**Background**

Car plants fill kit racks by hand from bins of mixed parts. Some parts are chunky and can be pinched; others are flat and can only be lifted by a face. We need a kitting robot: an arm on a wheeled frame, with one gripper that both holds with fingers and lifts by suction. It stands beside a kit rack, and people walk past it.

**Goals**

- Reach 1,750 mm; carry 20 kg at the tool flange, gripper included.
- Hold 13 kg by the fingers in any pose, on parts 15 to 80 mm across. Lift 5 kg by suction from above.
- Change between the two ways of holding without changing tools.
- Swing half a turn from bin to rack, at full stretch, in 2.2 s.
- Find loose parts in a bin, and feel contact when laying them down.
- After a power cut, the arm stays up and the fingers keep their grip.

**Constraints**

- Volume: 100 a year.
- Works cost: at most 40,000 euros each without the cabinet, with at most 50,000 euros of tooling in all.
- Supply from the plant's cabinet: 48 V, 750 W on average; 24 V; air at 6 bar.
- Mass at most 260 kg, so that two people can roll it. It stands without floor bolts.
- Floor space at most 2,800 x 1,650 mm.
- The rack has two upright 28 mm pipes, 1,970 mm apart within 10 mm, free of crosspieces from 600 to 800 mm above the floor. Once joined, it must not shift when a trolley pushes it with 500 N.
- Tool face to ISO 9409-1-80-6-M8, with an eight-pin M8 socket giving 24 V at 2 A, for the plant's other tools.
- Indoors, with dust and a film of oil on some parts.

## Design

**What 13 kg at the fingertips asks**

The fingers put the load well beyond the tool face, and that sizes the arm. The part hangs 468 mm past the face, so it is 622 mm from wrist 2 and 642 mm from wrist 1. It asks 13 x 9.81 x 0.642 = 82 N m of wrist 1 and, at full stretch, 13 x 9.81 x 2.233 = 285 N m of the shoulder. With the links' own weight I estimate 540 N m at the shoulder, 295 at the elbow, and 100 and 92 at wrists 1 and 2.

**Standing on width, not ballast**

The shoulder can push back on the frame with 802 N m. A compact cart with feet 500 mm apart would need 802 / (9.81 x 0.25) = 327 kg to stay down, which is over the mass limit. An H frame with its rails 1,100 mm apart needs no ballast for that torque. At about 238 kg with a part in hand, 802 N m moves the balance point 0.34 m. The posts add about 0.1 m towards the rack, and the castors stand at 0.55 m.

The rails, beams and stubs are 120 x 80 slotted aluminium profile; posts and pedestal columns are 120 square. A welded steel frame could be lighter, but it needs a welding fixture and machined faces. Profile is sawn, drilled and bolted. Four levelling castors carry the ends, and a foot under the pedestal keeps the arm's weight off the beams' span. A foot under each post stands 0.77 m from the middle, because the shoulder's brake can pass 1,200 N m, which puts the balance point at 0.61 m, past the castors. All three feet are wound up before the frame is rolled.

Each post carries a split clamp for a rack pipe. A plain stop would let the rack slide out. The fixed jaw slides 7 mm inward and 6 mm outward, where the pipe meets the post's plate, so the pair takes pipes up to 14 mm closer or 12 mm wider. Each seat is 0.5 mm short of a half round, so two M8 bolts squeeze the pipe before the jaws meet.

**One joint in three sizes**

All six axes share one layout: frameless motor, strain wave gear, crossed roller bearing, spring brake and hollow shaft. Six separate designs would multiply drawings and spares; one size throughout would hang heavy wrists on the arm.

Speed and torque settle the ratio. Rated torque is at most 0.75 x motor torque x ratio. At 100 to 1 the elbow gives 0.75 x 3.5 x 100 = 262 N m, short of 295. At 160 to 1 the 2,400 rpm base motor turns the arm at only 90°/s: 2.0 s for half a turn, plus about 0.5 s of ramps. At 120 to 1 both fit:

| Axis | Needs, N m | Rated | Peak |
|---|---|---|---|
| Shoulder (the base has the same drive, held to 500) | 540 | 690 | 802 |
| Elbow | 295 | 315 | 459 |
| Wrists | 100 | 112 | 160 |

Eight M10 screws clamp the large flexspline. At 40 kN each and a friction of 0.15 they carry 8 x 40 x 0.15 x 25 = 1,200 N m, so the dowels only line up the holes. The large and medium output flanges and hubs are C45; the small ones are 7075, to keep the wrists light. The brakes close when power fails.

**Castings at the corners, tubes between**

The joint housings and the forearm elbow are sand cast in A356. Their hollows are wider than their mouths, so a steel core could not be drawn out. Five die casting dies would also threaten the tooling limit. The caps are egg-shaped and few, so they are printed in PA12.

The limbs are 6061 tubes with a 3 mm wall, bonded and dowelled to turned ends. A limb cast at the elbow housing's 5.5 mm would have 1.8 times the wall. At its bored lap the upper tube is 2.5 mm thick, and 802 N m gives 802,000 / (π x 71.75² x 2.5) = 20 MPa.

Split collars with a 15° V join the limbs and joints. A bolted flange would need a ring of screws outside the joint; a collar needs two. I estimate that friction alone holds 1,500, 750 and 280 N m, all above the peaks. A rubber band covers each collar.

**A hand that pinches and sucks**

A tool changer would cost time at every change of part, so fingers and cups share one hand. Two fingers are not enough: two 30 mm cups are rated at 48 N, and 5 kg weighs 49 N. Three give 72 N.

Each cup stands behind a rubber-faced nail. The pad is 7 mm inside the cup's lip, so pinching leaves the lip alone; the lip stands 2 mm beyond the nail, so it touches a flat part first.

One M10 screw drives a bronze nut whose spool rocks all three fingers. Three air cylinders would let go when pressure fails. The thread's lead angle is 3°, well under its friction angle, so it locks itself. For 2,000 N the screw needs about 2,000 x 4.5 x 0.23 = 2.1 N m; the 24 V gear motor gives 2.5. The 15 mm cranks and 60 mm links leave at least 157 N per finger over the swing. A bar beside each link keeps the tips parallel. They close on parts from 9 to 93 mm.

Links and palm are milled 7075, with PTFE-lined bushes. The rubber tips are moulded.

**Seeing and feeling**

A 3D camera sits on the valve box beside the stem. Dowels and diamond pins place the chain from flange to camera, so it goes back where it was after service. A six-axis sensor in the tool flange feels contact. The part loads it with about 13 x 9.81 x 0.494 = 63 N m, against its 100.

**Power inside, air outside**

Power and bus run through the hollow joints as three loose cores, which wind instead of twisting. The wrists' liners have a 12 mm bore. Adding the air hose, the camera's two cables and the gripper's supply would fill 101 of its 113 mm². These go outside in a ribbed conduit. It costs travel: software must keep each axis to about half a turn each way.

Each joint has its own drive board under the cap. An aluminium block leads the bridge's heat into the end shield.

**Building and servicing**

Each drive is built and tested on the bench, then slid into its housing. The output flange's lip stays inside the front screws' heads, so once the joint is unplugged and its collar is off, those screws alone release the drive. The frame comes next, then the arm outward from the base: plug, mate, close the collar. The gripper is built separately, with its screw bearing pressed on before the screw meets the motor's shaft. Caps pull off with their O-rings for access to the boards, and a nipple renews the screw's grease.

**Check against the brief**

- Reach: met, 862 + 728.7 + 159.3 = 1,750 mm.
- Flange load: met; 20 kg at the face asks 20 x 9.81 x 1.81 = 355 N m of the shoulder, less than the part's 285 and the gripper's 80 or so together. Gripper and camera are estimated at 4 to 5 kg, so at most 18 kg with a part.
- 13 kg by the fingers: missed until step 2 below is done. Joint torque isn't shown: the elbow has only 7% spare on an estimated 295 N m, which must be worked out from the links' weights before release. A cycle's mean there must stay under the gear's 281 N m, so the arm can't work at full stretch all the time. The grip needs a friction of 128 / (3 x 157) = 0.27, with nothing in reserve; to be tested on oily parts and with the hand held level.
- Part size: met, 9 to 93 mm.
- Suction: missed until step 3 below is done; 72 N with all three cups on a flat face and the weight under their middle, only 1.5 times the weight where vacuum lifting asks for twice. Off-centre parts are to be tested, and so is the swing, which with the hand pointing down, 1.6 m out, would pull sideways with 2.09² x 1.6 = 7 m/s². The controller must therefore tilt the hand into the swing, so that the part pulls straight on the cups; that is still to be programmed. Upward acceleration must stay under 72 / 5 - 9.8 = 4.6 m/s².
- No tool change: met, fingers and cups share one hand.
- Half turn: 1.5 + 150 x 2.09 / 500 = 2.1 s with the base held to 500 N m, taking 150 kg m² at full stretch; to be tested. That inertia is a guess: work it out first, as above 0.7 x 500 / 2.09 = 167 kg m² the swing is too slow.
- Finding parts and feeling contact: provided for; to be tested.
- Power cut: met at rest; the brakes hold 1,200, 480 and 180 N m against 540, 295 and 100, and the screw locks itself. The shoulder's brake can pass 10 x 120 = 1,200 N m, which is all that the flexspline's screws hold, and which at full stretch puts the balance point at 1,200 / (238 x 9.81) + 0.1 = 0.61 m towards the rack, 0.16 m inside the posts' feet; to be tested. As those screws have no reserve, this brake needs weaker springs, still above 540 / 120 = 4.5 N m; their torque has to be settled before any are ordered.
- Average power of 750 W: to be tested.
- Mass: met, 225 kg by estimate. No floor bolts: at 802 N m the balance point stays about 0.3 m inside the posts' feet on the rack's side and the castors on the other; with the sideways force of a fast swing added, to be tested. So is the base's torque, which twists the frame on the floor: at a friction of 0.3 the castors' pads hold at most 238 x 9.81 x 0.3 x 1.2 = 840 N m, and less with weight on the middle foot. The controller therefore holds the base to 500 N m instead of 802, and its brake, which bears no weight, has springs for 4 N m, or 4 x 120 = 480 N m at the arm. Rubber soles on the pads, which the model lacks, are to be tested too.
- Floor space: met, 2,500 x 1,480 mm.
- Rack: spacing and height met, gripping from 650 to 735 mm. At 5 kN a bolt, friction holds 2 x 10 x 0.15 = 3 kN at each pipe against 500 N. The frame's own grip on the floor, about 225 x 9.81 x 0.3 = 660 N, is to be tested.
- Tool face: met, with six M8 and an 8 H7 hole on an 80 mm circle round a 50 mm recess. Socket: met, with eight pins, 24 V and 2 A; the tool board gives 2.5 A, because the same supply also feeds the force sensor, which is bought for at most 0.5 A.
- Dust and oil: joints are sealed; to be tested.
- People walking past: missed until step 1 below is done.
- Cost: not costed, so it stays open until the robot is priced against 40,000 euros and the tooling against 50,000. Sand castings, printed caps, sawn profile and the shared joint layout serve it.

Weak spots: the fingers need 2.4 s for their full stroke, and twice that after step 2. The jaws slide back less than half a pipe, so changing the rack means unbolting them. The joint boards have no second safety processor, so people need separate guarding.

To do next; none of it is in the model yet, and all three hold up its release:

1. Fit safety laser scanners that stop the arm before anyone is within reach; work out their range from its stopping time.
2. Double the grip: gear the motor down to half its speed, for 2 x 2.5 = 5 N m, with screw bearing, links and pins worked out to match.
3. Fit 40 mm cups, about 3 x 24 x (40 / 30)² = 128 N, and lift at under 128 / 10 - 9.8 = 3 m/s². Behind the nails they reach 10 mm further out, so the hand strikes the upper arm sooner when wrist 1 folds it back; work out a finger end that clears it, or limits for wrist 1 that follow the elbow.

design.py (build123d, millimetres) builds the pieces and their assembly, and ends with product, the parts list, where each made piece names the folder of its shop programs. Its other words: bodies: what moves as one, the first standing still; joins: how the copies of a body hold; joints: a tree, each at 0 in the pose drawn; loops: pins that close a linkage; couples: gears, screws, belts and cables; cables: drawn only; order: each copy with the way it comes from, and how far; show: about six seconds of the product at work; yearly: how many are made in a year; spec: the ratings, loads, sizes and flows of such a product; drives: what moves each axis; tools: tool points with their payload. Part 1 of 4:

FILE: design.py
"""Kitting robot: a 20 kg, 1750 mm six-axis arm on a wheeled profile frame, with a three-finger gripper that also sucks."""
import functools
import math
from types import SimpleNamespace

from build123d import *


# ---------------------------------------------------------------- pose, degrees
SWING, LEAN, DROOP, PITCH, YAW, ROLL = -20, 27, 14, 39, 12, 47

# ---------------------------------------------------------------- frame: 40 mm grid, 8 mm slots
GRID, SLOT, SLOT_LIP, SLOT_ROOM, SLOT_DEPTH, CORE = 40, 8.2, 4.3, 20, 12.2, 6.8
WIDE, HIGH = 3 * GRID, 2 * GRID
CASTOR_H, CASTOR_Y = 100, 1075
RAIL_L, BEAM_L, STUB_L, POST_L, COLUMN_L = 2260, 980, 220, 540, 110
BEAM_YS = (-80, 80, 400)
RAIL_X, RAIL_Z, DECK = (BEAM_L + WIDE) / 2, CASTOR_H + HIGH / 2, CASTOR_H + HIGH
POST_X, POST_Y = BEAM_L / 2 + STUB_L + WIDE / 2, (RAIL_L + WIDE) / 2
PLATE, TOP_T, UNDER_T, END_T = 280, 20, 30, 6
TOP = DECK + COLUMN_L + TOP_T
COLUMN_AT = (PLATE - WIDE) / 2
CORNERS = [(a, b) for a in (-1, 1) for b in (-1, 1)]
END_CORES = [(a * GRID, b * GRID / 2) for a, b in CORNERS]
POST_CORES = [(a * GRID, b * GRID) for a, b in CORNERS]
TOP_CORES, FOOT_CORES = [(GRID, GRID), (GRID, -GRID), (-GRID, GRID)], [(GRID, GRID), (-GRID, -GRID)]
CORE_TAP, SHORT_TAP, HEAD_SINK = 32, 14, 9
POST_FOOT_CORES, FOOT_RISE = [(GRID, 0), (-GRID, 0)], 20  # clear of the post's cross bolts; room in the post for the stud of a foot that is wound up
POST_PLATE_L, POST_PLATE_T, LOCATOR_Y = 245, 10, 205
LOCATOR_W, LOCATOR_L, LOCATOR_T, TOWER, TOWER_H, LOCATOR_RIB, RIB_H, RIB_FLAT = 106, 98, 10, 56, 85, 14, 62, 4
LOCATOR_YS, LOCATOR_SLIDE, EAR_W, EAR_H, EAR_Z, EAR_BOLT_X = (-80, -44), 14, 92, 26, 53, 37
PIPE, PIPE_NIP = 28, 0.5  # the rack's 28 mm pipe; each seat is so much short of a half round, so that the bolts squeeze it

# ---------------------------------------------------------------- arm
SHOULDER_H, UPPER_ARM, FOREARM, SIDE_STEP, FLANGE_REACH = 236.3, 862, 728.7, 218.3, 154.3
BASE_R, BASE_RIM, BASE_CONE, BASE_PCD, BASE_ROOM, BASE_POCKET, BASE_POCKET_AT = 122.5, 16, 70, 210, 86, 26, 120
BASE_PINS, SOCKET_Z, SOCKET_X = (60, 240), 36, 104
BASE_PEAK, BASE_BRAKE = 500, 4  # N m, at the arm and at the motor: more could twist the frame on the floor
LIGHT_R, LIGHT_H, LIGHT_WALL, LED_COUNT = 92, 11, 3, 12
FLARE_L, FLARE_BAND, TUBE_WALL, TUBE_LAP, RING_L = 155, 16, 3, 30, 10
LAP_WALL, LAP_PIN, LAP_PIN_L = 2.5, 5, 10  # a tube's bored ends, and the dowel that clocks each lap
BOARD_T, BALL_W, RATIO, BOND = 1.6, 7, 120, 0.012  # BOND: play on the radius for retaining compound
OUTER_NIP, INNER_NIP = 0.15, 0.1  # air beside a main bearing's rings, which come up to 0.1 narrow: the screws clamp the rings first
FLANK_SLOPE = math.tan(math.radians(15))  # of a clamp's V: by friction alone the collars hold 1500, 750 and 280 N m
TOOL_PCD, TOOL_RECESS, TOOL_PLATE, NECK_L, SENSOR_R, SENSOR_H = 80, 50, 15, 14, 33, 22  # ISO 9409-1-80-6-M8
SENSOR_BACK_R, SENSOR_FRONT_R, TOOL_SOCKET_Z, NECK_FLOOR = 26, 18, 31.5, NECK_L - 6
NECK_SKIRT, SENSOR_GAP, FLANGE_WALL = 23.5, 1.5, 5  # the strap lies on the neck's skirt, short of the gap that the sensor measures across
TOOL_BOARD_R, TOOL_BOARD_LAND, TOOL_BOARD_HOLES, TOOL_PLUG_AT = 22, 17, [(0, -19), (0, 19)], 9.5
DOWEL_PRESS, DOWEL_PLAY, LAP_GAP = 0.02, 0.03, 0.1  # a dowel's holes are reamed under size in one piece and over in the other; the epoxy's gap in a tube's lap
OUTPUT_DOWEL_PLAY, SENSOR_ROOM = 0.2, 0.2  # round a dowel where a pilot centres the piece; beside the sensor, which its pins locate
DIAMOND_LAND, DIAMOND_UNDER, DIAMOND_FLANK = 0.25, 0.02, 30  # a diamond pin's head: a land's share of the diameter, how far it is ground under size, and the flanks' angle
CORD, SKIRT_L, WINDOW_LEAD, WINDOW_ANGLE = 2.5, 4.8, 1.3, 30  # a cap's O-ring, the skirt that carries it, and the window's lead-in
CONDUIT_R, CONDUIT_RIB, STRAP_W, STRAP_T = 17, 12, 18, 2.5


def joint_size(**sizes):
    """A joint's sizes, with the depths of its drive worked out from the clamp face (z = 0) inward. Its inside is"""
    j = SimpleNamespace(**sizes)
    j.root_r, j.root_t, j.collar_r = j.lip_r - j.flank, j.lip_t + j.flank * FLANK_SLOPE, j.r - j.band_t
    j.face = j.half + 0.5
    j.retainer_z = j.face + 0.5
    j.head_z = j.retainer_z + j.front_d
    j.bearing_z = j.head_z + j.front_d
    j.bearing_end = j.bearing_z + j.bearing_w
    j.hub_z = j.bearing_z + round(j.bearing_w / 3)
    j.shoulder_z = j.bearing_end + j.step
    j.rim_z = j.head_z + j.front_l + 2 * j.front_d
    j.cup_z = j.shoulder_z + 1
    j.tube_z = j.cup_z + j.boss_t
    j.recess_z = j.tube_z + j.tube_flange - 0.5 - j.output_l
    j.spline_z = j.cup_z + j.cup_l
    j.spline_end = j.spline_z + j.spline_w
    j.pilot_l = j.cord + 3
    j.v_ring_z = j.spline_z - 1.5 * j.v_ring
    j.front_ball = j.spline_end + 2.5
    j.stack_z = j.front_ball + BALL_W + 3.5
    j.web_end = j.stack_z - j.winding - 1
    j.coil_r = j.stator_r - 1.8
    j.stack_end = j.stack_z + j.stack
    j.shield_z = j.stack_end + j.winding + 1
    j.wall_end = j.shield_z + SHIELD_SPIGOT
    j.brake_z = j.shield_z + j.shield_t
    j.rear_ball = j.brake_z - 1.5 - BALL_W
    j.disc_end = j.brake_z + round(0.55 * j.brake_t)
    j.board_z = j.brake_z + 3 + j.standoff
    j.sink_end = j.board_z - 0.8 * GAP_PAD
    j.ring_end = j.board_z - 3
    j.shaft_end = j.ring_end - 2
    j.tube_end = j.shaft_end + 0.4
    j.liner_r = j.tube_bore - 1
    return j


SPLINE_SCREWS, OUTPUT_SCREWS, SHIELD_SCREWS, STANDOFFS, LEAD_ANGLE = 12, 8, 4, 3, 28
SHIELD_SPIGOT, RING_SPIGOT, GRIP_L, SIGNAL_D = 3, 6, 4, 3
BRIDGE_X, SINK_FOOT, GAP_PAD = 3, 9, 2.5  # the middle of a board's row of transistors, and the heat sink under it
# On a drive board: where the harness's plus, minus and signal cable end, from the axis and from the port, and the brake's socket
WIDE_BOARD = dict(board_r=55, board_flat=38, standoff_at=50, output_track=16.5, motor_track=26, terminal_y=42.5, terminal_pitch=13.2, sink_l=40,
                  port_ends=[(45, -14.4), (45, -21.6), (36, -32)], brake_end=(34, -2))
# Rated: the torque that it holds for as long as asked, at most 0.75 x motor x ratio. The controller keeps a cycle's mean under the gears' 586, 281 and 140 N m.
LARGE = joint_size(
    name="Large", r=90, reach=148, port=112, wall=7, port_rim=22, half=7, band_t=1.5, band_wall=2, lip_r=77, lip_t=3, flank=3.5, pilot_r=65.5, port_r=63,
    pin_d=5, pin_l=14, pin_r=70, collar_d=5, collar_l=20, collar_at=82.5, front_d=5, front_l=40, front_n=12, front_r=81.5, flange_r=86.2,
    case_r=72, case_bore=66, bearing_ri=50, bearing_ro=75, bearing_w=20, step=4, journal_r=57.5, seal_r=65, seal_w=7,
    gear=40, spline_r=67.5, spline_w=17, spline_d=6, spline_l=35, spline_at=60, cord=1.5, case_web=9, pitch_r=50.8, cup_l=28.6, boss_r=32, boss_bore=16, boss_t=8.5,
    output_d=10, output_l=50, output_at=25, dowel_d=4, dowel_l=40, dowel_at=28.5, tube_flange=12, v_ring=4, tube_r=13, tube_bore=11, shaft_r=20, shaft_bore=14.5, ball_r=26,
    stator_r=57.5, stack=50, winding=6.5, gap_r=43.5, rotor_bore=36, slots=24, poles=28, motor_r=66,
    shield_t=8, shield_d=4, shield_l=12, shield_at=62, brake_r=45, brake_t=20, standoff=25, lead_at=50, lead_way=5, lead=4.3, harness=4.3, core_at=4,
    sink_y=46, sink_screw=25, axis_ends=[(18, -28), (6, -28), (23, 4)], wire_hole=3.75, **WIDE_BOARD, motor_nm=8.2, brake_nm=10, rated=690, peak=802, speed=120)
MEDIUM = joint_size(
    name="Medium", r=73, reach=125, port=100, wall=5.5, port_rim=19, half=7, band_t=1.5, band_wall=2, lip_r=62, lip_t=3, flank=3, pilot_r=52, port_r=49.5,
    pin_d=4, pin_l=12, pin_r=55.8, collar_d=4, collar_l=16, collar_at=66.5, front_d=4, front_l=30, front_n=12, front_r=65.7, flange_r=69.6,
    case_r=58.5, case_bore=55.3, bearing_ri=40, bearing_ro=60, bearing_w=16, step=3, journal_r=45, seal_r=52.5, seal_w=6,
    gear=32, spline_r=55, spline_w=14, spline_d=5, spline_l=30, spline_at=50, cord=1, case_web=7, pitch_r=40.6, cup_l=23.8, boss_r=26, boss_bore=13, boss_t=6.8,
    output_d=8, output_l=40, output_at=20, dowel_d=4, dowel_l=32, dowel_at=22.8, tube_flange=10, v_ring=4, tube_r=10, tube_bore=8, shaft_r=15, shaft_bore=11, ball_r=21,
    stator_r=42.5, stack=34, winding=5.5, gap_r=31.5, rotor_bore=25.5, slots=18, poles=20, motor_r=54,
    shield_t=8.5, shield_d=4, shield_l=12, shield_at=48.5, brake_r=33, brake_t=16, standoff=20, lead_at=38, lead_way=4.5, lead=3.6, harness=3, core_at=2.6,
    sink_y=39, sink_screw=20, axis_ends=[(6, -23), (0, -23), (23, 3)], wire_hole=2.15, **WIDE_BOARD, motor_nm=3.5, brake_nm=4, rated=315, peak=459, speed=150)
SMALL = joint_size(
    name="Small", r=50, reach=103.3, port=56, wall=4, port_rim=9.5, half=5.5, band_t=1.3, band_wall=1.6, lip_r=41.3, lip_t=2.2, flank=2.5, pilot_r=33.3, port_r=31.5,
    pin_d=3, pin_l=8, pin_r=36.2, collar_d=3, collar_l=12, collar_at=45, front_d=3, front_l=25, front_n=8, front_r=44.3, flange_r=47.4,
    case_r=40.7, case_bore=33.3, bearing_ri=25, bearing_ro=40, bearing_w=13, step=2, journal_r=29, seal_r=34, seal_w=4,
    gear=25, spline_r=39, spline_w=10, spline_d=3, spline_l=25, spline_at=35.3, cord=1, case_web=9, pitch_r=31.8, cup_l=21.8, boss_r=20, boss_bore=10, boss_t=5,
    output_d=6, output_l=30, output_at=15, dowel_d=3, dowel_l=26, dowel_at=17.3, tube_flange=7.5, v_ring=3, tube_r=8.5, tube_bore=7, shaft_r=12.5, shaft_bore=9.5, ball_r=18.5,
    stator_r=35, stack=18, winding=5, gap_r=25.5, rotor_bore=20, slots=18, poles=20, motor_r=40.7,
    shield_t=5.5, shield_d=2.5, shield_l=8, shield_at=37.9, brake_r=26, brake_t=11, standoff=15, lead_at=29.5, lead_way=3, lead=2.2, harness=3, core_at=2.4,
    sink_y=27, sink_screw=16, axis_ends=[(3, -21), (-3, -21), (21.5, 0.5)], wire_hole=2.15, board_r=39, board_flat=24, standoff_at=32, output_track=11.2, motor_track=17.5, terminal_y=28.5, terminal_pitch=10.4, sink_l=26,
    port_ends=[(28, -15.5), (28, -10.5), (21, -25.5)], brake_end=(13.5, 7.5), motor_nm=1.25, brake_nm=1.5, rated=112, peak=160, speed=210)

# The castings' outer corner: how full it is, the slant of the cap and its distance from where the axes cross, the cap's crown, its ledge.
SHELLS = {
    "Large": SimpleNamespace(j=LARGE, full=8, slant=27, cut=59, crown=13, ledge=10, seat=4.5),
    "Medium": SimpleNamespace(j=MEDIUM, full=8, slant=20, cut=53, crown=10, ledge=9, seat=4.5),
    "Wrist": SimpleNamespace(j=SMALL, full=9, slant=60, cut=36, crown=6, ledge=5, seat=4),
    "End": SimpleNamespace(j=SMALL, full=9, slant=20, cut=38, crown=4.5, ledge=6.5, seat=4)}
ELBOW_FULL, ELBOW_REACH = 1.8, SIDE_STEP - MEDIUM.reach
BASE_H, TOOL_L = SHOULDER_H - LARGE.reach, FLANGE_REACH - SMALL.reach
# Each tube flares from the joint before it down to the joint after it; straps and conduit are measured from its wide end.
UPPER = SimpleNamespace(wide=LARGE, slim=MEDIUM, length=UPPER_ARM - LARGE.port - MEDIUM.port, straps=(165, 542), conduit=(145, 570), stand=96, side=-40)
FORE = SimpleNamespace(wide=MEDIUM, slim=SMALL, length=FOREARM - MEDIUM.port - SMALL.port, straps=(165, 503), conduit=(135, 520), stand=88, side=153)
BRACKET_T, BRACKET_W, INLINE = 2, 12, (16, 10, 30)

# ---------------------------------------------------------------- gripper, z from the tool face
ADAPTER_T, ADAPTER_BOSS_R, ADAPTER_L = 13, 32.5, 40
STEM_R, STEM_WALL, STEM_END, STEM_SCREW_ZS = 27.5, 6, 265, (28, 253)
HAND_R, HAND_Z, HAND_END, HAND_WEB, HAND_BORE, HAND_SOCKET_ZS = 35, 241, 335, 6, 20, (248, 260)
STEM_SLOT, NIPPLE_Z = 7, 305
GEARMOTOR_R, GEARMOTOR_L, GEARMOTOR_PCD, COUPLING_Z, THRUST_Z, THRUST_W = 18, 105, 28, 277, 285, 12
LEAD, NUT_R, NUT_Z, SPOOL_R, SPOOL_T = 1.5, 10, 312, 14, 5
GUIDE_PIN, GUIDE_PIN_L, GUIDE_PIN_Z, GUIDE_SLOT = 6, 24, 326, 3
PALM_R, PALM_T, PALM_END, PALM_SCREW_R, PALM_HUB_R, PALM_REACH = 33, 6, 363, 27.5, 21, 45
KNUCKLE = (26, 355)  # the proximal link's pin: out from the axis, and along it
BAR_STEP = (13, -8)  # from a link's pin to the bar's pin
PHALANX, CRANK, NOSE_R, LINK_T, FORK, FINGER_W, FINGER_PIN = 60, 15, 5, 10, 10.4, 22, 4
SPREAD, FINGER_SWING, BAR_W = 13, 21, 9.5
FINGER_BUSH = 5.5
GRIP_TRAVEL = round(CRANK * math.sin(math.radians(FINGER_SWING)), 1)
DISTAL_L, DISTAL_FACE, TIP_L, TIP_W, TIP_WALL, AIR_Z = 38, -8, 18, 16, 2.5, 27
TIP_FACE, TIP_BACK, NAIL_T, NAIL_L, CUP_X = -10.5, 16, 4, 15, 9  # the pad runs on beside the cup, 7 inside its lip and 2 short of it
BOX_X, BOX_END, BOX_W, BOX_Z, BOX_H, BOX_FLOOR, BOX_ROOM = 22, 92, 78, 83, 82, 32, (72, 54)
BOX_SCREW_ZS, CAMERA_SCREWS = (60, 106), [(a * 33, BOX_Z + b * 31) for a, b in CORNERS]
GRIP_BOARD, GRIP_STANDOFF, GRIP_BOARD_HOLES = (64, 46), 10, [(a * 26, b * 17.5) for a, b in CORNERS]
GRIP_PLUGS = {"supply": (0, -17.5), "ejector": (10, 12), "motor": (-13, 0)}
EJECTOR_XS, EJECTOR_Y, EJECTOR_SCREW_ZS, CONDUIT_X = (62, 72, 82), -11, (66, 100), 68
EXHAUST, GLAND_THREAD, GLAND_L = (72, -22), 32, 24
BUSH_X, BUSH_D, HAND_LEAD = 39, 12, 4
CAMERA, CAMERA_PLUG_Y, INLET_TURN = (60, 96, 108), 16, 45
VACUUM_CUP_D = 30  # lip diameter, free
VACUUM_CUP_H = 12  # height of the rubber
VACUUM_CUP_NECK = 5.5  # height of the neck
VACUUM_CUP_WALL = 2.5  # wall thickness at the neck
VACUUM_CUP_POST = 8  # diameter of the spigot that holds the cup
VACUUM_CUP_BARB = 0.75  # how far the barb that keeps the cup on stands out of the spigot
VACUUM_CUP_CAVITY = 3  # depth of the hollow
VACUUM_CUP_N = 6  # stop pads in the hollow
VACUUM_CUP_DT = 9.73  # thread diameter, major
VACUUM_CUP_PITCH = 0.907  # thread pitch
VACUUM_CUP_LT = 7.5  # thread length
VACUUM_CUP_HEX = 14  # width across flats
VACUUM_CUP_HEX_H = 5  # height of the hexagon
VACUUM_CUP_BORE = 3.5  # suction bore
EXTERNAL_CIRCLIP_T = 1  # ring thickness
EXTERNAL_CIRCLIP_LUG = 3.8  # height of the lugs, across the ring
EXTERNAL_CIRCLIP_B = 2.3  # ring's width opposite the gap
EXTERNAL_CIRCLIP_HOLE = 1.7  # plier holes
EXTERNAL_CIRCLIP_WIDE = 3.4  # width of a lug, along the ring
EXTERNAL_CIRCLIP_GROOVE = 16.2  # groove diameter
EXTERNAL_CIRCLIP_GAP = 3.3  # gap between the lugs, fitted

# ---------------------------------------------------------------- standard threads: pitch, clearance hole, head, key
THREAD = {2.5: (0.45, 2.9, 4.5, 2), 3: (0.5, 3.4, 5.5, 2.5), 4: (0.7, 4.5, 7, 3), 5: (0.8, 5.5, 8.5, 4), 6: (1, 6.6, 10, 5),
          8: (1.25, 9, 13, 6), 10: (1.5, 11, 16, 8), 16: (2, 17.5, 24, 14)}
UP, DOWN = (Align.CENTER, Align.CENTER, Align.MIN), (Align.CENTER, Align.CENTER, Align.MAX)
FLIP, STUD_L = Rot(180, 0, 0), 8


# ================================================================ sketches, cutters and patterns
def polar(r, angle):
    return r * math.cos(math.radians(angle)), r * math.sin(math.radians(angle))


def frame(origin, z, x):
    return Plane(origin=origin, x_dir=x, z_dir=z).location


def bolt_circle(r, count, z, start=0, turn=Location()):
    return [Rot(0, 0, start + 360 * k / count) * Pos(r, 0, z) * turn for k in range(count)]


def radial(r, count, z, start=0):
    return bolt_circle(r, count, z, start, Rot(0, 90, 0))


def broken(points, edge):
    """A closed outline with a lead-in chamfer on each square outside corner."""
    corners = [Vector(p) for p in points]
    hand = math.copysign(1, sum(a.cross(b).Z for a, b in zip(corners, corners[1:] + corners[:1])))
    out = []
    for before, corner, after in zip(corners[-1:] + corners[:-1], corners, corners[1:] + corners[:1]):
        a, b = corner - before, after - corner
        if edge and corner.X and a.normalized().cross(b.normalized()).Z * hand > 0.99 and min(a.length, b.length) > 2.2 * edge:
            out += [corner - a.normalized() * edge, corner + b.normalized() * edge]
        else:
            out.append(corner)
    return [(p.X, p.Y) for p in out]


def section(*points, edge=0.5):
    """Half the section of a round piece, as (radius, z)."""
    return Face(Wire.make_polygon([(r, 0, z) for r, z in broken(points, edge)]))


def ring_section(inner, outer, z, length, edge=0.5):
    return section((inner, z), (outer, z), (outer, z + length), (inner, z + length), edge=edge)


def drilled(d, depth, mouth=None, mouth_depth=0):
    """A hole from z = 0 down, ending in the drill's point; mouth: a wider first part (thread, counterbore)."""
    first = [(mouth / 2, 0), (mouth / 2, -mouth_depth), (d / 2, -mouth_depth)] if mouth else [(d / 2, 0)]
    return Solid.revolve(section((0, 0), *first, (d / 2, -depth), (0, -depth - 0.182 * d), edge=0), 360, Axis.Z)


def tapped(d, depth):
    return drilled(d - THREAD[d][0], depth + 2 * THREAD[d][0], d, depth)


def bored(d, depth):
    return Solid.make_cylinder(d / 2, depth, Plane.XY.offset(-depth))


def clearance(d, depth):
    return bored(THREAD[d][1], depth)


def counterbored(d, sink, depth):
    return drilled(THREAD[d][1], depth, THREAD[d][2] + 1, sink)


def cut(cutter, places):
    return [place * cutter for place in places]


# ================================================================ standard parts
@functools.cache
def make_screw(d, length):
    """ISO 4762"""
    pitch, _, head, key = THREAD[d]
    with BuildPart() as screw:
        revolve(section((0, -length), (d / 2 - pitch / 2, -length), (d / 2, pitch / 2 - length), (d / 2, 0), (head / 2, 0), (head / 2, 0.9 * d), (head / 2 - 0.1 * d, d), (0, d), edge=0), Axis.Z)
        with BuildSketch(Plane.XY.offset(d)):
            RegularPolygon(key / 2, 6, major_radius=False)
        extrude(amount=-0.55 * d, mode=Mode.SUBTRACT)
    return screw.part


@functools.cache
def make_dowel(d, length):
    """ISO 2338"""
    with BuildPart() as dowel:
        Cylinder(d / 2, length, align=UP)
        chamfer(dowel.edges().filter_by(GeomType.CIRCLE), d / 10)
    return dowel.part


@functools.cache
def make_diamond_pin(d, length):
    """Its shank is pressed in below z = 0. Its head bears on two lands, on y, and gives way along x, the line to the round pin or pilot."""
    r, half, land_x = d / 2, length / 2, DIAMOND_LAND * d / 2
    land_y = math.sqrt(r ** 2 - land_x ** 2)
    waist = land_x + land_y * math.tan(math.radians(DIAMOND_FLANK))
    with BuildPart() as pin:
        revolve(section((0, -half), (r - d / 10, -half), (r, d / 10 - half), (r, 0), (r - DIAMOND_UNDER / 2, 0), (r - DIAMOND_UNDER / 2, half - d / 10), (r - d / 10, half), (0, half), edge=0), Axis.Z)
        with BuildSketch():
            Polygon((waist, 0), (land_x, land_y), (land_x, r), (d, r), (d, -r), (land_x, -r), (land_x, -land_y), align=None)
            mirror(about=Plane.YZ)
        extrude(amount=half, dir=(0, 0, 1), mode=Mode.SUBTRACT)
    return pin.part


def make_lock_nut():
    """ISO 4032 M16"""
    with BuildPart() as nut:
        with BuildSketch():
            RegularPolygon(12, 6, major_radius=False)
        extrude(amount=14.8)
        revolve(section((8, 0), (12, 0), (14, 1.2), (14, 13.6), (12, 14.8), (8, 14.8), edge=0), Axis.Z, mode=Mode.INTERSECT)
    return nut.part


@functools.cache
def make_standoff(length):
    with BuildPart() as standoff:
        with BuildSketch():
            RegularPolygon(2.75, 6, major_radius=False, rotation=30)
        extrude(amount=length)
        Cylinder(1.5, STUD_L, align=DOWN)
        with Locations((0, 0, length)):
            Hole(1.5, min(length - 1, 7))
    return standoff.part


@functools.cache
def make_ring(inner, outer, length, edge=0.5):
    """A bearing's ring, a bush or a length of tube."""
    with BuildPart() as ring:
        revolve(ring_section(inner, outer, 0, length, edge), Axis.Z)
    return ring.part


@functools.cache
def make_socket(d, length, body, pins=8):
    """A round panel socket; its thread points to -z."""
    with BuildPart() as socket:
        with BuildSketch():
            RegularPolygon(0.6 * d, 6, major_radius=False)
        extrude(amount=d / 5)
        Cylinder(d / 2, length, align=DOWN)
        Cylinder(0.55 * d, body, align=UP)
        with Locations((0, 0, body)):
            with PolarLocations(d / 4, pins):
                Hole(d / 20, body / 2)
    return socket.part


def make_grip(r, length, cores):
    """A split rubber bush, pushed into a hole of this radius; it squeezes each core, given as its place and diameter."""
    with BuildPart() as grip:
        revolve(section((0, -length), (r + 0.2, -length), (r + 0.2, 0), (r + 1.5, 0), (r + 1.5, 1), (0, 1), edge=0.4), Axis.Z)
        with BuildSketch():
            for (x, y), d in cores:
                with Locations(Pos(x, y) * Rot(0, 0, math.degrees(math.atan2(y, x)))):
                    Circle(d / 2)
                    Rectangle(r + 2, 0.3, align=(Align.MIN, Align.CENTER))
        extrude(amount=length, both=True, mode=Mode.SUBTRACT)
    return grip.part


# ================================================================ frame
def profile_section(across, high):
    """Slotted profile of so many grid cells: a T slot and a core hole on each grid line, hollows between them."""
    w, h, taper = across * GRID, high * GRID, SLOT_DEPTH - SLOT_LIP - 2.2
    slot = [(SLOT / 2, -1), (SLOT / 2, SLOT_LIP), (SLOT_ROOM / 2, SLOT_LIP), (SLOT_ROOM / 2, SLOT_DEPTH - taper), (SLOT_ROOM / 2 - taper, SLOT_DEPTH)]
    hollow = [(7.5, 2.5), (7.5, 7.5), (12.5, 12.5), (12.5, 14)]
    with BuildSketch() as profile:
        RectangleRounded(w, h, 3)
        for angle, cells, out in ((0, across, h), (90, high, w), (180, across, h), (270, high, w)):
            with Locations(Rot(0, 0, angle) * Pos(0, -out / 2)):
                for half, count in ((slot, cells), (hollow, cells - 1)):
                    with GridLocations(GRID, 0, count, 1):
                        Polygon(*half, *[(-x, y) for x, y in half[::-1]], align=None, mode=Mode.SUBTRACT)
        with GridLocations(GRID, GRID, across - 1, high - 1):
            RectangleRounded(28, 28, 3, mode=Mode.SUBTRACT)
        with GridLocations(GRID, GRID, across, high):
            Circle(CORE / 2, mode=Mode.SUBTRACT)
    return profile.sketch


def core_ends(cores, z):
    return [Pos(x, y, z) * (Location() if z > 0 else FLIP) for x, y in cores]


def across_profile(z, side=1):
    """Where the bolts go in that hold the end of a 120 x 80 profile to this one's side."""
    return [frame((side * WIDE / 2, y, z + x), (side, 0, 0), (0, 0, 1)) for x, y in END_CORES]


def rail_bolts():
    return [place for y in BEAM_YS for place in across_profile(y)]


def stub_bolts():
    return across_profile((WIDE - STUB_L) / 2)


def post_bolts():
    return [frame((WIDE / 2, x, (HIGH - POST_L) / 2 + y), (1, 0, 0), (0, 0, 1)) for x, y in END_CORES]


def pedestal_holes(cores, z):
    return [Pos(a * (COLUMN_AT + x), b * (COLUMN_AT + y), z) for a, b in CORNERS for x, y in cores]


def beam_bolts():
    return [frame((y, HIGH / 2, side * (COLUMN_AT + x)), (0, 1, 0), (1, 0, 0)) for side in (-1, 1) for x, y in FOOT_CORES]


def make_rail():
    with BuildPart() as rail:
        extrude(profile_section(3, 2), RAIL_L / 2, both=True)
        add(cut(bored(8, CORE_TAP), core_ends(END_CORES, RAIL_L / 2) + core_ends(END_CORES, -RAIL_L / 2)), mode=Mode.SUBTRACT)
        add(cut(counterbored(8, SLOT_DEPTH, WIDE), rail_bolts()), mode=Mode.SUBTRACT)
    return rail.part


def make_back_beam():
    with BuildPart() as beam:
        extrude(profile_section(3, 2), BEAM_L / 2, both=True)
        add(cut(bored(8, CORE_TAP), core_ends(END_CORES, BEAM_L / 2) + core_ends(END_CORES, -BEAM_L / 2)), mode=Mode.SUBTRACT)
    return beam.part


def make_cross_beam():
    with BuildPart() as beam:
        add(make_back_beam())
        add(cut(clearance(8, HIGH), beam_bolts()), mode=Mode.SUBTRACT)
    return beam.part


def make_stub():
    with BuildPart() as stub:
        extrude(profile_section(3, 2), STUB_L / 2, both=True)
        add(cut(bored(8, CORE_TAP), core_ends(END_CORES, STUB_L / 2)) + cut(bored(8, SHORT_TAP), core_ends(END_CORES, -STUB_L / 2)), mode=Mode.SUBTRACT)
        add(cut(counterbored(8, SLOT_DEPTH, WIDE), stub_bolts()), mode=Mode.SUBTRACT)
    return stub.part


def make_post():
    with BuildPart() as post:
        extrude(profile_section(3, 3), POST_L / 2, both=True)
        add(cut(bored(8, CORE_TAP), core_ends(POST_CORES, POST_L / 2) + core_ends(POST_FOOT_CORES, -POST_L / 2)), mode=Mode.SUBTRACT)
        add(cut(clearance(16, FOOT_RISE), core_ends([(0, 0)], -POST_L / 2)), mode=Mode.SUBTRACT)
        add(cut(counterbored(8, SLOT_DEPTH, WIDE), post_bolts()), mode=Mode.SUBTRACT)
    return post.part


def make_column():
    with BuildPart() as column:
        extrude(profile_section(3, 3), COLUMN_L / 2, both=True)
        add(cut(bored(8, CORE_TAP), core_ends(TOP_CORES, COLUMN_L / 2) + core_ends(FOOT_CORES, -COLUMN_L / 2)), mode=Mode.SUBTRACT)
    return column.part


def base_bolts(z):
    return bolt_circle(BASE_PCD / 2, 6, z, 30)


def base_pins(z):
    return [Pos(*polar(BASE_PCD / 2, angle), z) for angle in BASE_PINS]


def make_top_plate():
    with BuildPart() as plate:
        with BuildSketch():
            RectangleRounded(PLATE, PLATE, 3)
        extrude(amount=-TOP_T)
        add(cut(counterbored(8, HEAD_SINK, TOP_T), pedestal_holes(TOP_CORES, 0)), mode=Mode.SUBTRACT)
        add(cut(bored(10, TOP_T), base_bolts(0)) + cut(bored(8 - DOWEL_PRESS, TOP_T), base_pins(0)), mode=Mode.SUBTRACT)
    return plate.part


def make_under_plate():
    with BuildPart() as plate:
        with BuildSketch():
            RectangleRounded(PLATE, PLATE, 3)
        extrude(amount=-UNDER_T)
        add(cut(counterbored(8, HEAD_SINK, UNDER_T), pedestal_holes(FOOT_CORES, 0)), mode=Mode.SUBTRACT)
        Hole(16 / 2)  # M16 for the foot
    return plate.part


def make_post_foot_plate():
    with BuildPart() as plate:
        with BuildSketch():
            RectangleRounded(WIDE, WIDE, 3)
        extrude(amount=-TOP_T)
        add(cut(counterbored(8, HEAD_SINK, TOP_T), [Pos(x, y) for x, y in POST_FOOT_CORES]), mode=Mode.SUBTRACT)
        Hole(16 / 2)  # M16 for the foot
    return plate.part


def make_end_plate():
    with BuildPart() as plate:
        with BuildSketch():
            RectangleRounded(WIDE, HIGH, 3)
        extrude(amount=END_T)
        with Locations(*core_ends(END_CORES, END_T)):
            Hole(THREAD[8][1] / 2)
    return plate.part


def locator_bolts(z):
    return [Pos(side * GRID, y, z) for side in (-1, 1) for y in LOCATOR_YS]


def ear_bolts(y):
    return [frame((side * EAR_BOLT_X, y, EAR_Z), (0, math.copysign(1, y), 0), (1, 0, 0)) for side in (-1, 1)]


def make_post_plate():
    with BuildPart() as plate:
        with BuildSketch():
            with Locations((0, (POST_PLATE_L - WIDE) / 2)):
                RectangleRounded(WIDE, POST_PLATE_L, 3)
        extrude(amount=POST_PLATE_T)
        with Locations(*core_ends(POST_CORES, POST_PLATE_T)):
            Hole(THREAD[8][1] / 2)
        with Locations((0, LOCATOR_Y)):
            with Locations(*locator_bolts(0)):
                Hole(8 / 2)
    return plate.part


def jaw_outline():
    """Half the tower, with an ear for each cross bolt."""
    with BuildSketch() as outline:
        Rectangle(TOWER, TOWER_H, align=(Align.CENTER, Align.MIN))
        with Locations((0, EAR_Z)):
            Rectangle(EAR_W, EAR_H)
        fillet(outline.vertices().filter_by(lambda v: abs(v.X) < TOWER / 2 + 1 and 1 < v.Y < TOWER_H - 1), 5.5)  # for the end mill
    return outline.sketch


def make_rack_locator():
    """The clamp's fixed jaw. It slides on its slots up to the rack's pipe, so that nothing has to be threaded in."""
    back = -TOWER / 2
    with BuildPart() as locator:
        extrude(Plane.XZ.offset(PIPE_NIP) * jaw_outline(), TOWER / 2 - PIPE_NIP)
        with BuildSketch() as rib:
            with Locations((0, back)):
                Rectangle(LOCATOR_RIB, LOCATOR_L + back, align=(Align.CENTER, Align.MAX))
                Rectangle(TOWER, 10, align=(Align.CENTER, Align.MIN))
            fillet(rib.vertices().filter_by(lambda v: abs(v.X) < LOCATOR_RIB and v.Y > back - 1), 8.5)  # for the end mill
        extrude(amount=RIB_H)
        with BuildSketch(Plane.YZ):
            Polygon((-LOCATOR_L, LOCATOR_T), (back - RIB_FLAT, RIB_H), (-LOCATOR_L, RIB_H), align=None)
        extrude(amount=TOWER, both=True, mode=Mode.SUBTRACT)
        with BuildSketch() as foot:
            with Locations((0, back)):
                Rectangle(LOCATOR_W, LOCATOR_L + back, align=(Align.CENTER, Align.MAX))
            fillet(foot.vertices().group_by(Axis.Y)[0], 4)
            with Locations(*locator_bolts(0)):
                SlotCenterToCenter(LOCATOR_SLIDE, THREAD[8][1], rotation=90, mode=Mode.SUBTRACT)
        extrude(amount=LOCATOR_T)
        Cylinder(PIPE / 2, TOWER_H, align=UP, mode=Mode.SUBTRACT)
        add(cut(clearance(8, TOWER / 2), ear_bolts(back)), mode=Mode.SUBTRACT)
    return locator.part


def make_clamp_cap():
    """The loose jaw. With no pipe in it, the bolts draw it up to the fixed one."""
    with BuildPart() as cap:
        extrude(Plane.XZ.offset(-TOWER / 2) * jaw_outline(), TOWER / 2 - PIPE_NIP)
        Cylinder(PIPE / 2, TOWER_H, align=UP, mode=Mode.SUBTRACT)
        add(cut(bored(8, TOWER / 2), ear_bolts(TOWER / 2)), mode=Mode.SUBTRACT)
    return cap.part


def make_castor():
    """Levelling castor: plate, swivel body with its fork, and the pad that screws down."""
    with BuildPart() as castor:
        with BuildSketch():
            RectangleRounded(100, 100, 10)
            with Locations(*POST_CORES):
                Circle(THREAD[8][1] / 2, mode=Mode.SUBTRACT)
        extrude(amount=-6)
        revolve(section((0, -6), (38, -6), (38, -26), (30, -40), (30, -62), (12, -62), (12, -80), (27, -80), (31, -CASTOR_H), (0, -CASTOR_H), edge=2), Axis.Z)
        with BuildSketch(Plane.XZ):
            Polygon((-10, -18), (-52, -18), (-76, -60), (-76, -76), (-56, -78), (-36, -46), (-10, -46), align=None)
        extrude(amount=23, both=True)
        with Locations(frame((-66, 0, -66), (0, 1, 0), (1, 0, 0))):
            Cylinder(34, 32, mode=Mode.SUBTRACT)
            Cylinder(6, 52)
    return castor.part


def make_castor_wheel():
    with BuildPart() as wheel:
        revolve(ring_section(6, 31.5, -15, 30, 4), Axis.Z)
    return wheel.part


def make_slot_nut():
    with BuildPart() as nut:
        with BuildSketch(Plane.XZ):
            Polygon((-6.8, 0), (6.8, 0), (6.8, 4), (4, 7.2), (-4, 7.2), (-6.8, 4), align=None)
            Rectangle(SLOT - 0.4, 3, align=(Align.CENTER, Align.MAX))  # the ridge that stands in the slot's mouth
        extrude(amount=11, both=True)
        Hole(8 / 2)
    return nut.part


def make_levelling_foot():
    with BuildPart() as foot:
        revolve(section((0, 0), (40, 0), (40, 8), (16, 22), (8, 22), (8, CASTOR_H - 4), (0, CASTOR_H - 4)), Axis.Z)
        with BuildSketch(Plane.XY.offset(22)):
            RegularPolygon(12, 6, major_radius=False)
        extrude(amount=12)
    return foot.part


# ================================================================ clamp faces: z = 0 is the mating plane
def lip(j):
    """The V lip that the collar grips, from the mating plane to the band's edge."""
    return [(j.lip_r, 0), (j.lip_r, j.lip_t), (j.root_r, j.root_t), (j.root_r, j.half)]


def spigot(j, bore):
    return [(bore, -2.5), (j.pilot_r - 0.05, -2.5), (j.pilot_r - 0.05, 0)]


def recess(j, bore):
    return [(bore, 3), (j.pilot_r, 3), (j.pilot_r, 0)]


def clock_pins(j):
    return bolt_circle(j.pin_r, 2, 0, turn=FLIP)


def pin_holes(j, place=Location(), play=-DOWEL_PRESS):
    return cut(drilled(j.pin_d + play, j.pin_l / 2 + 1), [place * pin for pin in clock_pins(j)])


def collar_seat(j):
    """Where the head of a collar screw bears."""
    return frame((j.collar_at, j.collar_l / 2 - 2, 0), (0, 1, 0), (1, 0, 0))


def collar_notch(j):
    """The centre of the round end of the notch that takes the screw's head."""
    return j.collar_at - THREAD[j.collar_d][2] / 2 - 0.25 + j.collar_d


@functools.cache
def make_collar_half(name):
    j = SIZES[name]
    bore, floor, side = j.root_r + 0.4, j.lip_r + 0.4, j.half - 0.5
    mouth, bottom = j.root_t - 0.4 * FLANK_SLOPE, j.lip_t - 0.4 * FLANK_SLOPE
    with BuildPart() as half:
        revolve(section((bore, -side), (j.collar_r, -side), (j.collar_r, side), (bore, side), (bore, mouth), (floor, bottom), (floor, -bottom), (bore, -mouth)), Axis.Z)
        split(bisect_by=Plane.XZ.offset(-0.5), keep=Keep.BOTTOM)
        with BuildSketch(Plane(collar_seat(j))):
            with Locations((collar_notch(j) - j.collar_at + 10, 0)):
                SlotCenterToCenter(20, 2 * j.collar_d)
        extrude(amount=j.r, mode=Mode.SUBTRACT)
        add(collar_seat(j) * clearance(j.collar_d, j.collar_l), mode=Mode.SUBTRACT)
        with Locations(frame((-j.collar_at, 0.5, 0), (0, -1, 0), (1, 0, 0))):
            add(tapped(j.collar_d, j.collar_l / 2 + 2.5), mode=Mode.SUBTRACT)
    return half.part


@functools.cache
def make_band(name):
    """Its bore is smaller than the collar that it is stretched over."""
    j = SIZES[name]
    with BuildPart() as band:
        revolve(ring_section(j.r - j.band_wall, j.r, -j.half, 2 * j.half, 0), Axis.Z)
    return band.part


# ================================================================ castings and caps
def bend(r, start, reach, end, full):
    """A round limb that rises from z = start and turns at the height reach to end at x = end; full."""
    square = [(1, 0), (1, 1), (0, 1), (-1, 1), (-1, 0), (-1, -1), (0, -1), (1, -1), (1, 0)]
    weights = [[u * v for v in (1, full, 1)] for u in (1, math.sqrt(0.5), 1)]
    skin = [Face.make_bezier_surface([[(r * a, r * b, start), (r * a, r * b, reach - r * a), (end, r * b, reach - r * a)] for a, b in square[k:k + 3]], weights) for k in (0, 2, 4, 6)]
    rims = Wire.combine([e for e in Shell(skin).edges() if e.bounding_box().max.Z < start + 0.01 or e.bounding_box().min.X > end - 0.01])
    return Solid(Shell(skin + [Face(rim) for rim in rims])).fix()


def port_frame(j, reach=None):
    """The side port's clamp face, z outward."""
    return frame((j.port, 0, reach or j.reach), (1, 0, 0), (0, 1, 0))


def cap_plane(shell):
    s = SHELLS[shell]
    up, out = polar(1, s.slant)
    return Plane(origin=(-s.cut * out, 0, s.j.reach + s.cut * up), x_dir=(up, 0, out), z_dir=(-out, 0, up))


@functools.cache
def skin(shell, wall=0):
    s = SHELLS[shell]
    return bend(s.j.r - wall, s.j.face, s.j.reach, s.j.port - s.j.half, s.full)


def between_rims(hollow, z, x):
    """A casting's hollow, ended at its two rims with a fillet."""
    hollow = hollow.split(Plane.XY.offset(z), Keep.TOP).split(Plane.YZ.offset(x), Keep.BOTTOM)
    return hollow.fillet(2.2, [edge for plane in (Plane.XY, Plane.YZ) for face in hollow.faces().filter_by(plane) for edge in face.edges()])


@functools.cache
def room(shell):
    """The housing's hollow, which the sand core forms."""
    s, j = SHELLS[shell], SHELLS[shell].j
    hollow = skin(shell, j.wall).split(cap_plane(shell).offset(-s.seat), Keep.BOTTOM)
    return between_rims(hollow.fillet(2.2, hollow.faces().filter_by(cap_plane(shell))[0].edges()), j.rim_z, j.port - j.port_rim)


@functools.cache
def cap_rim(shell):
    """The egg-shaped edge that the slanted cut leaves, as points on the cap's plane."""
    plane = cap_plane(shell)
    face = max(skin(shell).split(plane, Keep.BOTTOM).faces().filter_by(plane), key=lambda f: f.area)
    edge = plane.to_local_coords(face).outer_wire()
    points = [edge.position_at(k / 28) for k in range(28)]
    return points if sum(a.cross(b).Z for a, b in zip(points, points[1:] + points[:1])) > 0 else points[::-1]


def cap_centre(shell):
    return Vector(sum(p.X for p in cap_rim(shell)) / len(cap_rim(shell)), 0, 0)


def egg(shell, inset, z, size=1.0):
    """The cap's outline, set in and scaled."""
    rim, centre = cap_rim(shell), cap_centre(shell)
    inward = [Vector(0, 0, 1).cross(b - a).normalized() for a, b in zip(rim[-1:] + rim[:-1], rim[1:] + rim[:1])]
    points = [centre + (p + way * inset - centre) * size + Vector(0, 0, z) for p, way in zip(rim, inward)]
    return Face(Wire([Edge.make_spline(points, periodic=True, parameters=list(range(len(points) + 1)))]))


def cap_window(shell):
    """With a lead-in for the cap's O-ring, which goes in with silicone grease."""
    s, mouth = SHELLS[shell], (WINDOW_LEAD + 0.5) * math.tan(math.radians(WINDOW_ANGLE))
    return Solid.make_loft([egg(shell, s.ledge + inset, z).outer_wire() for inset, z in ((-mouth, 0.5), (0, -WINDOW_LEAD), (0, -s.seat - 1))], ruled=True)


def port_neck(j, place):
    return place * FLIP * Solid.revolve(section(*recess(j, j.port_r), *lip(j), (j.root_r, j.half + 1), (j.port_r, j.half + 1), edge=0), 360, Axis.Z)


def front_screws(j, z):
    return bolt_circle(j.front_r, j.front_n, z, 180 / j.front_n, FLIP)


@functools.cache
def make_housing(shell):
    s, j, port = SHELLS[shell], SHELLS[shell].j, port_frame(SHELLS[shell].j)
    rim_r = max(j.case_r, j.motor_r) + 0.5
    with BuildPart() as housing:
        add(skin(shell))
        split(bisect_by=cap_plane(shell), keep=Keep.BOTTOM)
        add(port_neck(j, port))
        add(room(shell), mode=Mode.SUBTRACT)
        add(port * bored(2 * j.port_r, j.port_rim + 1), mode=Mode.SUBTRACT)
        revolve(section((0, j.face), (j.flange_r + 0.4, j.face), (j.flange_r, j.face + 0.4), (j.flange_r, j.shoulder_z), (rim_r, j.shoulder_z), (rim_r, j.rim_z + 1), (0, j.rim_z + 1), edge=0), Axis.Z, mode=Mode.SUBTRACT)
        add(cap_plane(shell) * cap_window(shell), mode=Mode.SUBTRACT)
        add(cut(tapped(j.front_d, j.head_z + j.front_l - j.shoulder_z + 1.2), front_screws(j, j.shoulder_z)), mode=Mode.SUBTRACT)
        add(pin_holes(j, port * FLIP), mode=Mode.SUBTRACT)
    return housing.part


def elbow_skin(wall=0):
    return bend(MEDIUM.r - wall, MEDIUM.half, ELBOW_REACH, MEDIUM.port - MEDIUM.half, ELBOW_FULL)


def elbow_room():
    j = MEDIUM
    return between_rims(elbow_skin(j.wall - 1), j.port_rim - 3, j.port - j.port_rim + 3)


def elbow_ports():
    return [FLIP * Rot(0, 0, 90), port_frame(MEDIUM, ELBOW_REACH)]


def make_forearm_elbow():
    j = MEDIUM
    with BuildPart() as elbow:
        add(elbow_skin())
        add([port_neck(j, port) for port in elbow_ports()])
        add(elbow_room(), mode=Mode.SUBTRACT)
        for port in elbow_ports():
            add([port * bored(2 * j.port_r, j.port_rim - 2), *pin_holes(j, port * FLIP)], mode=Mode.SUBTRACT)
    return elbow.part


@functools.cache
def make_cap(shell):
    """A low dome. Its skirt is pushed into the window, where an O-ring, squeezed by a fifth, seals and holds it."""
    s = SHELLS[shell]
    rows = [polar(1, angle) for angle in range(0, 73, 6)]  # size and height, along an ellipse
    side, floor, bore = s.ledge + 0.3, s.ledge + 0.8 * CORD, s.ledge + 3.6
    with BuildPart() as cap:
        loft([egg(shell, 0.3, s.crown * height / rows[-1][1], size) for size, height in rows])
        for inset, start, end in ((side, 0.5, -0.45), (floor, -0.45, -3.75), (side, -3.75, -SKIRT_L)):
            extrude(egg(shell, inset, start), start - end, dir=(0, 0, -1))
        loft([egg(shell, bore - 1.7, -SKIRT_L - 0.5), egg(shell, bore, 1.2 - SKIRT_L), egg(shell, bore, -0.5), egg(shell, bore, 0.8 * s.crown - 2, 0.7)], ruled=True, mode=Mode.SUBTRACT)
        with Locations((min(p.X for p in cap_rim(shell)), 0, 0)):
            Box(8, 8, 1.6, mode=Mode.SUBTRACT)  # notch for prying it off
    return cap.part


def cap_cord(shell):
    """The middle line of the cap's O-ring."""
    return egg(shell, SHELLS[shell].ledge + 0.4 * CORD, -2.1).outer_wire()


@functools.cache
def make_cap_seal(shell):
    path = cap_cord(shell)
    with BuildPart() as seal:
        with BuildSketch(Plane(path @ 0, z_dir=path % 0)):
            Circle(CORD / 2)
        sweep(path=path)
    return seal.part


# ================================================================ a joint's drive: z from the clamp face inward
def output_screws(j, z):
    return bolt_circle(j.output_at, OUTPUT_SCREWS, z, turn=FLIP)

def spline_screws(j, z):
    return bolt_circle(j.spline_at, SPLINE_SCREWS, z, turn=FLIP)


def shield_screws(j, z):
    return bolt_circle(j.shield_at, SHIELD_SCREWS, z, 45)


def standoff_places(j, z):
    return bolt_circle(j.standoff_at, STANDOFFS, z)


def output_dowels(j, z):
    """Pressed into the centre tube, they line up the screw holes of flexspline, hub and flange, which their pilots centre."""
    return bolt_circle(j.dowel_at, 2, z, 180 / OUTPUT_SCREWS, FLIP)


def dowel_holes(j, play=OUTPUT_DOWEL_PLAY):
    return cut(bored(j.dowel_d + play, j.spline_z), output_dowels(j, 0))


def make_output_flange(j):
    """Its lip stays inside the front screws' heads, so the drive goes in and comes out whole."""
    heads_r, end = j.output_at + THREAD[j.output_d][2] / 2 + 1, j.hub_z - INNER_NIP
    with BuildPart() as flange:
        revolve(section(*spigot(j, j.port_r - 3), *lip(j), (j.journal_r, j.half), (j.journal_r, j.bearing_z), (j.bearing_ri, j.bearing_z), (j.bearing_ri, end), (j.tube_bore + 1, end),
                        (j.tube_bore + 1, j.recess_z), (heads_r, j.recess_z), (heads_r, 1), (j.port_r - 3, 1)), Axis.Z)
        add(cut(clearance(j.output_d, j.hub_z), output_screws(j, j.recess_z)) + dowel_holes(j), mode=Mode.SUBTRACT)
        add(cut(bored(j.pin_d + 0.05, j.half), clock_pins(j)), mode=Mode.SUBTRACT)
    return flange.part


def hub_seat(j):
    return j.bearing_ri + (0.012 if j is SMALL else 0.01)


def make_output_hub(j, grinding_stock=0):
    seat = hub_seat(j) + grinding_stock
    with BuildPart() as hub:
        revolve(section((j.boss_bore, j.hub_z), (seat, j.hub_z), (seat, j.bearing_end), (j.journal_r, j.bearing_end), (j.journal_r, j.shoulder_z - 0.2),
                        (j.boss_r, j.shoulder_z - 0.2), (j.boss_r, j.cup_z), (j.boss_bore, j.cup_z)), Axis.Z)
        add(cut(clearance(j.output_d, j.cup_z), output_screws(j, j.hub_z)) + dowel_holes(j), mode=Mode.SUBTRACT)
    return hub.part


def make_centre_tube(j):
    """Clamps the flexspline, guards the harness from the rotor shaft, and carries the output encoder's ring."""
    start, flange_r, flange_end = j.bearing_end - 3, j.output_at + j.output_d, j.tube_z + j.tube_flange
    with BuildPart() as tube:
        revolve(section((j.tube_bore, start), (j.boss_bore - 0.02, start), (j.boss_bore - 0.02, j.tube_z), (flange_r, j.tube_z), (flange_r, flange_end), (j.tube_r + 2, flange_end),
                        (j.tube_r + 2, j.v_ring_z), (j.tube_r - 0.02, j.v_ring_z), (j.tube_r - 0.02, j.tube_end), (j.tube_bore, j.tube_end), edge=0.3), Axis.Z)
        add(cut(bored(j.output_d, j.tube_flange), output_screws(j, j.tube_z)) + dowel_holes(j, -DOWEL_PRESS), mode=Mode.SUBTRACT)
    return tube.part


def race_r(j):
    return (j.bearing_ri + j.bearing_ro) / 2 - 0.5


def make_bearing_retainer(j):
    rebate, seat = j.front_r - THREAD[j.front_d][2] / 2 - 0.6, j.retainer_z + j.seal_w
    with BuildPart() as retainer:
        revolve(section((j.seal_r, j.retainer_z), (rebate, j.retainer_z), (rebate, j.head_z), (j.flange_r - 0.1, j.head_z), (j.flange_r - 0.1, j.bearing_z), (race_r(j) + 2, j.bearing_z),
                        (race_r(j) + 2, j.bearing_z - 0.6), (j.journal_r + 1.5, j.bearing_z - 0.6), (j.journal_r + 1.5, seat), (j.seal_r, seat), edge=0.4), Axis.Z)
        add(cut(clearance(j.front_d, j.front_d), front_screws(j, j.head_z)), mode=Mode.SUBTRACT)
    return retainer.part


def make_gear_case(j):
    start, web, pilot_end = j.bearing_z + OUTER_NIP, j.spline_z - j.case_web, j.spline_z + j.pilot_l
    step = [(j.pitch_r + 1.5, web), (j.case_bore, web)] if j.case_bore > j.spline_at else []  # in the small one the screws' heads lie in the wall
    with BuildPart() as case:
        revolve(section((j.bearing_ro, start), (j.flange_r - 0.1, start), (j.flange_r - 0.1, j.shoulder_z), (j.case_r, j.shoulder_z), (j.case_r, pilot_end), (j.spline_r + 0.01, pilot_end),
                        (j.spline_r + 0.01, j.spline_z), (j.pitch_r + 1.5, j.spline_z), *step, (j.case_bore, j.bearing_end), (j.bearing_ro, j.bearing_end)), Axis.Z)
        add(cut(clearance(j.front_d, j.shoulder_z - j.bearing_z), front_screws(j, j.bearing_z)), mode=Mode.SUBTRACT)
        add(cut(counterbored(j.spline_d, web - j.bearing_end, j.spline_z - j.bearing_end), spline_screws(j, j.bearing_end)), mode=Mode.SUBTRACT)
    return case.part


def spline_thread(j):
    return j.spline_l - j.case_web - j.spline_w + 1.5 * THREAD[j.spline_d][0]


def shield_thread(j):
    return j.shield_l - (j.brake_z - j.wall_end) + 1.5 * THREAD[j.shield_d][0]


def coil_pocket(j):
    """Round the front bearing's hub, for the end windings."""
    return ring_section(j.ball_r + 3, j.coil_r, j.web_end, j.front_ball + BALL_W - j.web_end, 0)


def make_motor_housing(j):
    start, hub_end, flange_r = j.spline_end - j.pilot_l, j.front_ball + BALL_W, max(j.case_r, j.motor_r)
    flange = [(flange_r, j.spline_end + 8), (j.motor_r, j.spline_end + 8)] if flange_r > j.motor_r else []
    with BuildPart() as housing:
        revolve(section((j.spline_r + 0.01, start), (flange_r, start), *flange, (j.motor_r, j.wall_end), (j.stator_r + 0.025, j.wall_end), (j.stator_r + 0.025, j.stack_z),
                        (j.coil_r, j.stack_z), (j.coil_r, hub_end), (j.ball_r + BOND, hub_end), (j.ball_r + BOND, j.front_ball), (j.ball_r - 2, j.front_ball), (j.ball_r - 2, j.spline_end + 1),
                        (j.pitch_r + 1.5, j.spline_end + 1), (j.pitch_r + 1.5, j.spline_end), (j.spline_r + 0.01, j.spline_end)), Axis.Z)
        revolve(coil_pocket(j), Axis.Z, mode=Mode.SUBTRACT)
        add(cut(tapped(j.spline_d, spline_thread(j)), spline_screws(j, j.spline_end)), mode=Mode.SUBTRACT)
        add(cut(tapped(j.shield_d, shield_thread(j)), shield_screws(j, j.wall_end)), mode=Mode.SUBTRACT)
    return housing.part


def lead_places(j):
    """Where the motor's three leads come through the end shield."""
    return [polar(j.lead_at, LEAD_ANGLE + k * math.degrees((j.lead_way + 1.5) / j.lead_at)) for k in (1, 0, -1)]


def lead_holes(j):
    return [Pos(x, y, j.brake_z) for x, y in lead_places(j)]


def make_lead_sleeve(j):
    """Keeps a lead from the edges of its hole."""
    return Pos(0, 0, -j.shield_t - 0.5) * make_ring(j.lead / 2 + 0.05, j.lead_way / 2, j.shield_t + 2, 0)


def sink_screws(j, z):
    return [Pos(BRIDGE_X + side * (j.sink_l / 2 - 8), j.sink_y + SINK_FOOT / 2, z) for side in (-1, 1)]


def make_end_shield(j):
    hub_z, floor = min(j.rear_ball, j.shield_z - 1), j.rear_ball + BALL_W + 0.3  # the play takes up the tolerances; the ring is bonded where it stands
    with BuildPart() as shield:
        revolve(section((j.ball_r + BOND, hub_z), (j.ball_r + 4, hub_z), (j.ball_r + 4, j.shield_z), (j.stator_r, j.shield_z), (j.stator_r, j.wall_end), (j.motor_r, j.wall_end), (j.motor_r, j.brake_z),
                        (j.ball_r - 2, j.brake_z), (j.ball_r - 2, floor), (j.ball_r + BOND, floor)), Axis.Z)
        add(cut(clearance(j.shield_d, j.shield_t), shield_screws(j, j.brake_z)) + cut(bored(3, j.shield_t), standoff_places(j, j.brake_z) + sink_screws(j, j.brake_z)), mode=Mode.SUBTRACT)
        add(cut(bored(j.lead_way, j.shield_t), lead_holes(j)), mode=Mode.SUBTRACT)
    return shield.part


def sink_seat(j):
    """Where the heads of its screws bear."""
    return j.brake_z + j.sink_screw - 4.5


def sink_nose(j):
    return j.motor_track + 3.3


def make_heat_sink(j):
    """Leads the bridge's heat past the brake into the end shield, and so through the drive to the casting."""
    nose, heel, over_brake = sink_nose(j), j.sink_y + SINK_FOOT, j.brake_z + j.brake_t + 0.5
    with BuildPart() as sink:
        with BuildSketch(Plane.YZ.offset(BRIDGE_X)):
            Polygon((j.sink_y, j.brake_z), (heel, j.brake_z), (heel, j.sink_end), (nose, j.sink_end), (nose, over_brake), (j.sink_y, over_brake), align=None)
        extrude(amount=j.sink_l / 2, both=True)
        add(cut(counterbored(3, j.sink_end - sink_seat(j), j.sink_end - j.brake_z), sink_screws(j, j.sink_end)), mode=Mode.SUBTRACT)
    return sink.part


def gap_pad_w(j):
    return math.floor(j.terminal_y + 4 - sink_nose(j))


def make_gap_pad(j):
    """The board squeezes it by a fifth."""
    with BuildPart() as pad:
        with Locations((BRIDGE_X, sink_nose(j), j.sink_end)):
            Box(j.sink_l, gap_pad_w(j), GAP_PAD, align=(Align.CENTER, Align.MIN, Align.MIN))
    return pad.part


def shaft_seats(j):
    """The ground radii under the ball bearings, and under wave generator and brake hub."""
    return j.shaft_r + 0.005, j.shaft_r - 1 + 0.022


def make_rotor_shaft(j, grinding_stock=0):
    """Hollow; wave generator and brake hub are shrunk on, the rotor is bonded against its collar."""
    (seat, pressed), inner_ring = (r + grinding_stock for r in shaft_seats(j)), j.shaft_r + 1.6
    collar_z, rotor_z, rotor_end = j.front_ball + BALL_W + 1, j.stack_z - 1, min(j.stack_end + 1, j.rear_ball - 1)
    with BuildPart() as shaft:
        revolve(section((j.shaft_bore, j.spline_z), (pressed, j.spline_z), (pressed, j.spline_end), (seat, j.spline_end), (seat, collar_z - 1), (inner_ring, collar_z - 1), (inner_ring, collar_z),
                        (j.rotor_bore + 2, collar_z), (j.rotor_bore + 2, rotor_z), (j.rotor_bore - 0.02, rotor_z), (j.rotor_bore - 0.02, rotor_end), (inner_ring, rotor_end), (inner_ring, j.rear_ball),
                        (seat, j.rear_ball), (seat, j.brake_z + 1), (pressed, j.brake_z + 1), (pressed, j.shaft_end), (j.shaft_bore, j.shaft_end), edge=0.4), Axis.Z)
    return shaft.part


def terminals(j):
    """The screw terminals of the motor's three phases."""
    return [(BRIDGE_X + k * j.terminal_pitch, j.terminal_y) for k in (-1, 0, 1)]


def wire_ends(j):
    """Where the axis's minus and plus are soldered in. The small board has a second, fused plus for the tool flange."""
    plus, minus, _ = j.axis_ends
    return [minus, plus] + [(2 * plus[0] - minus[0], plus[1])] * (j is SMALL)
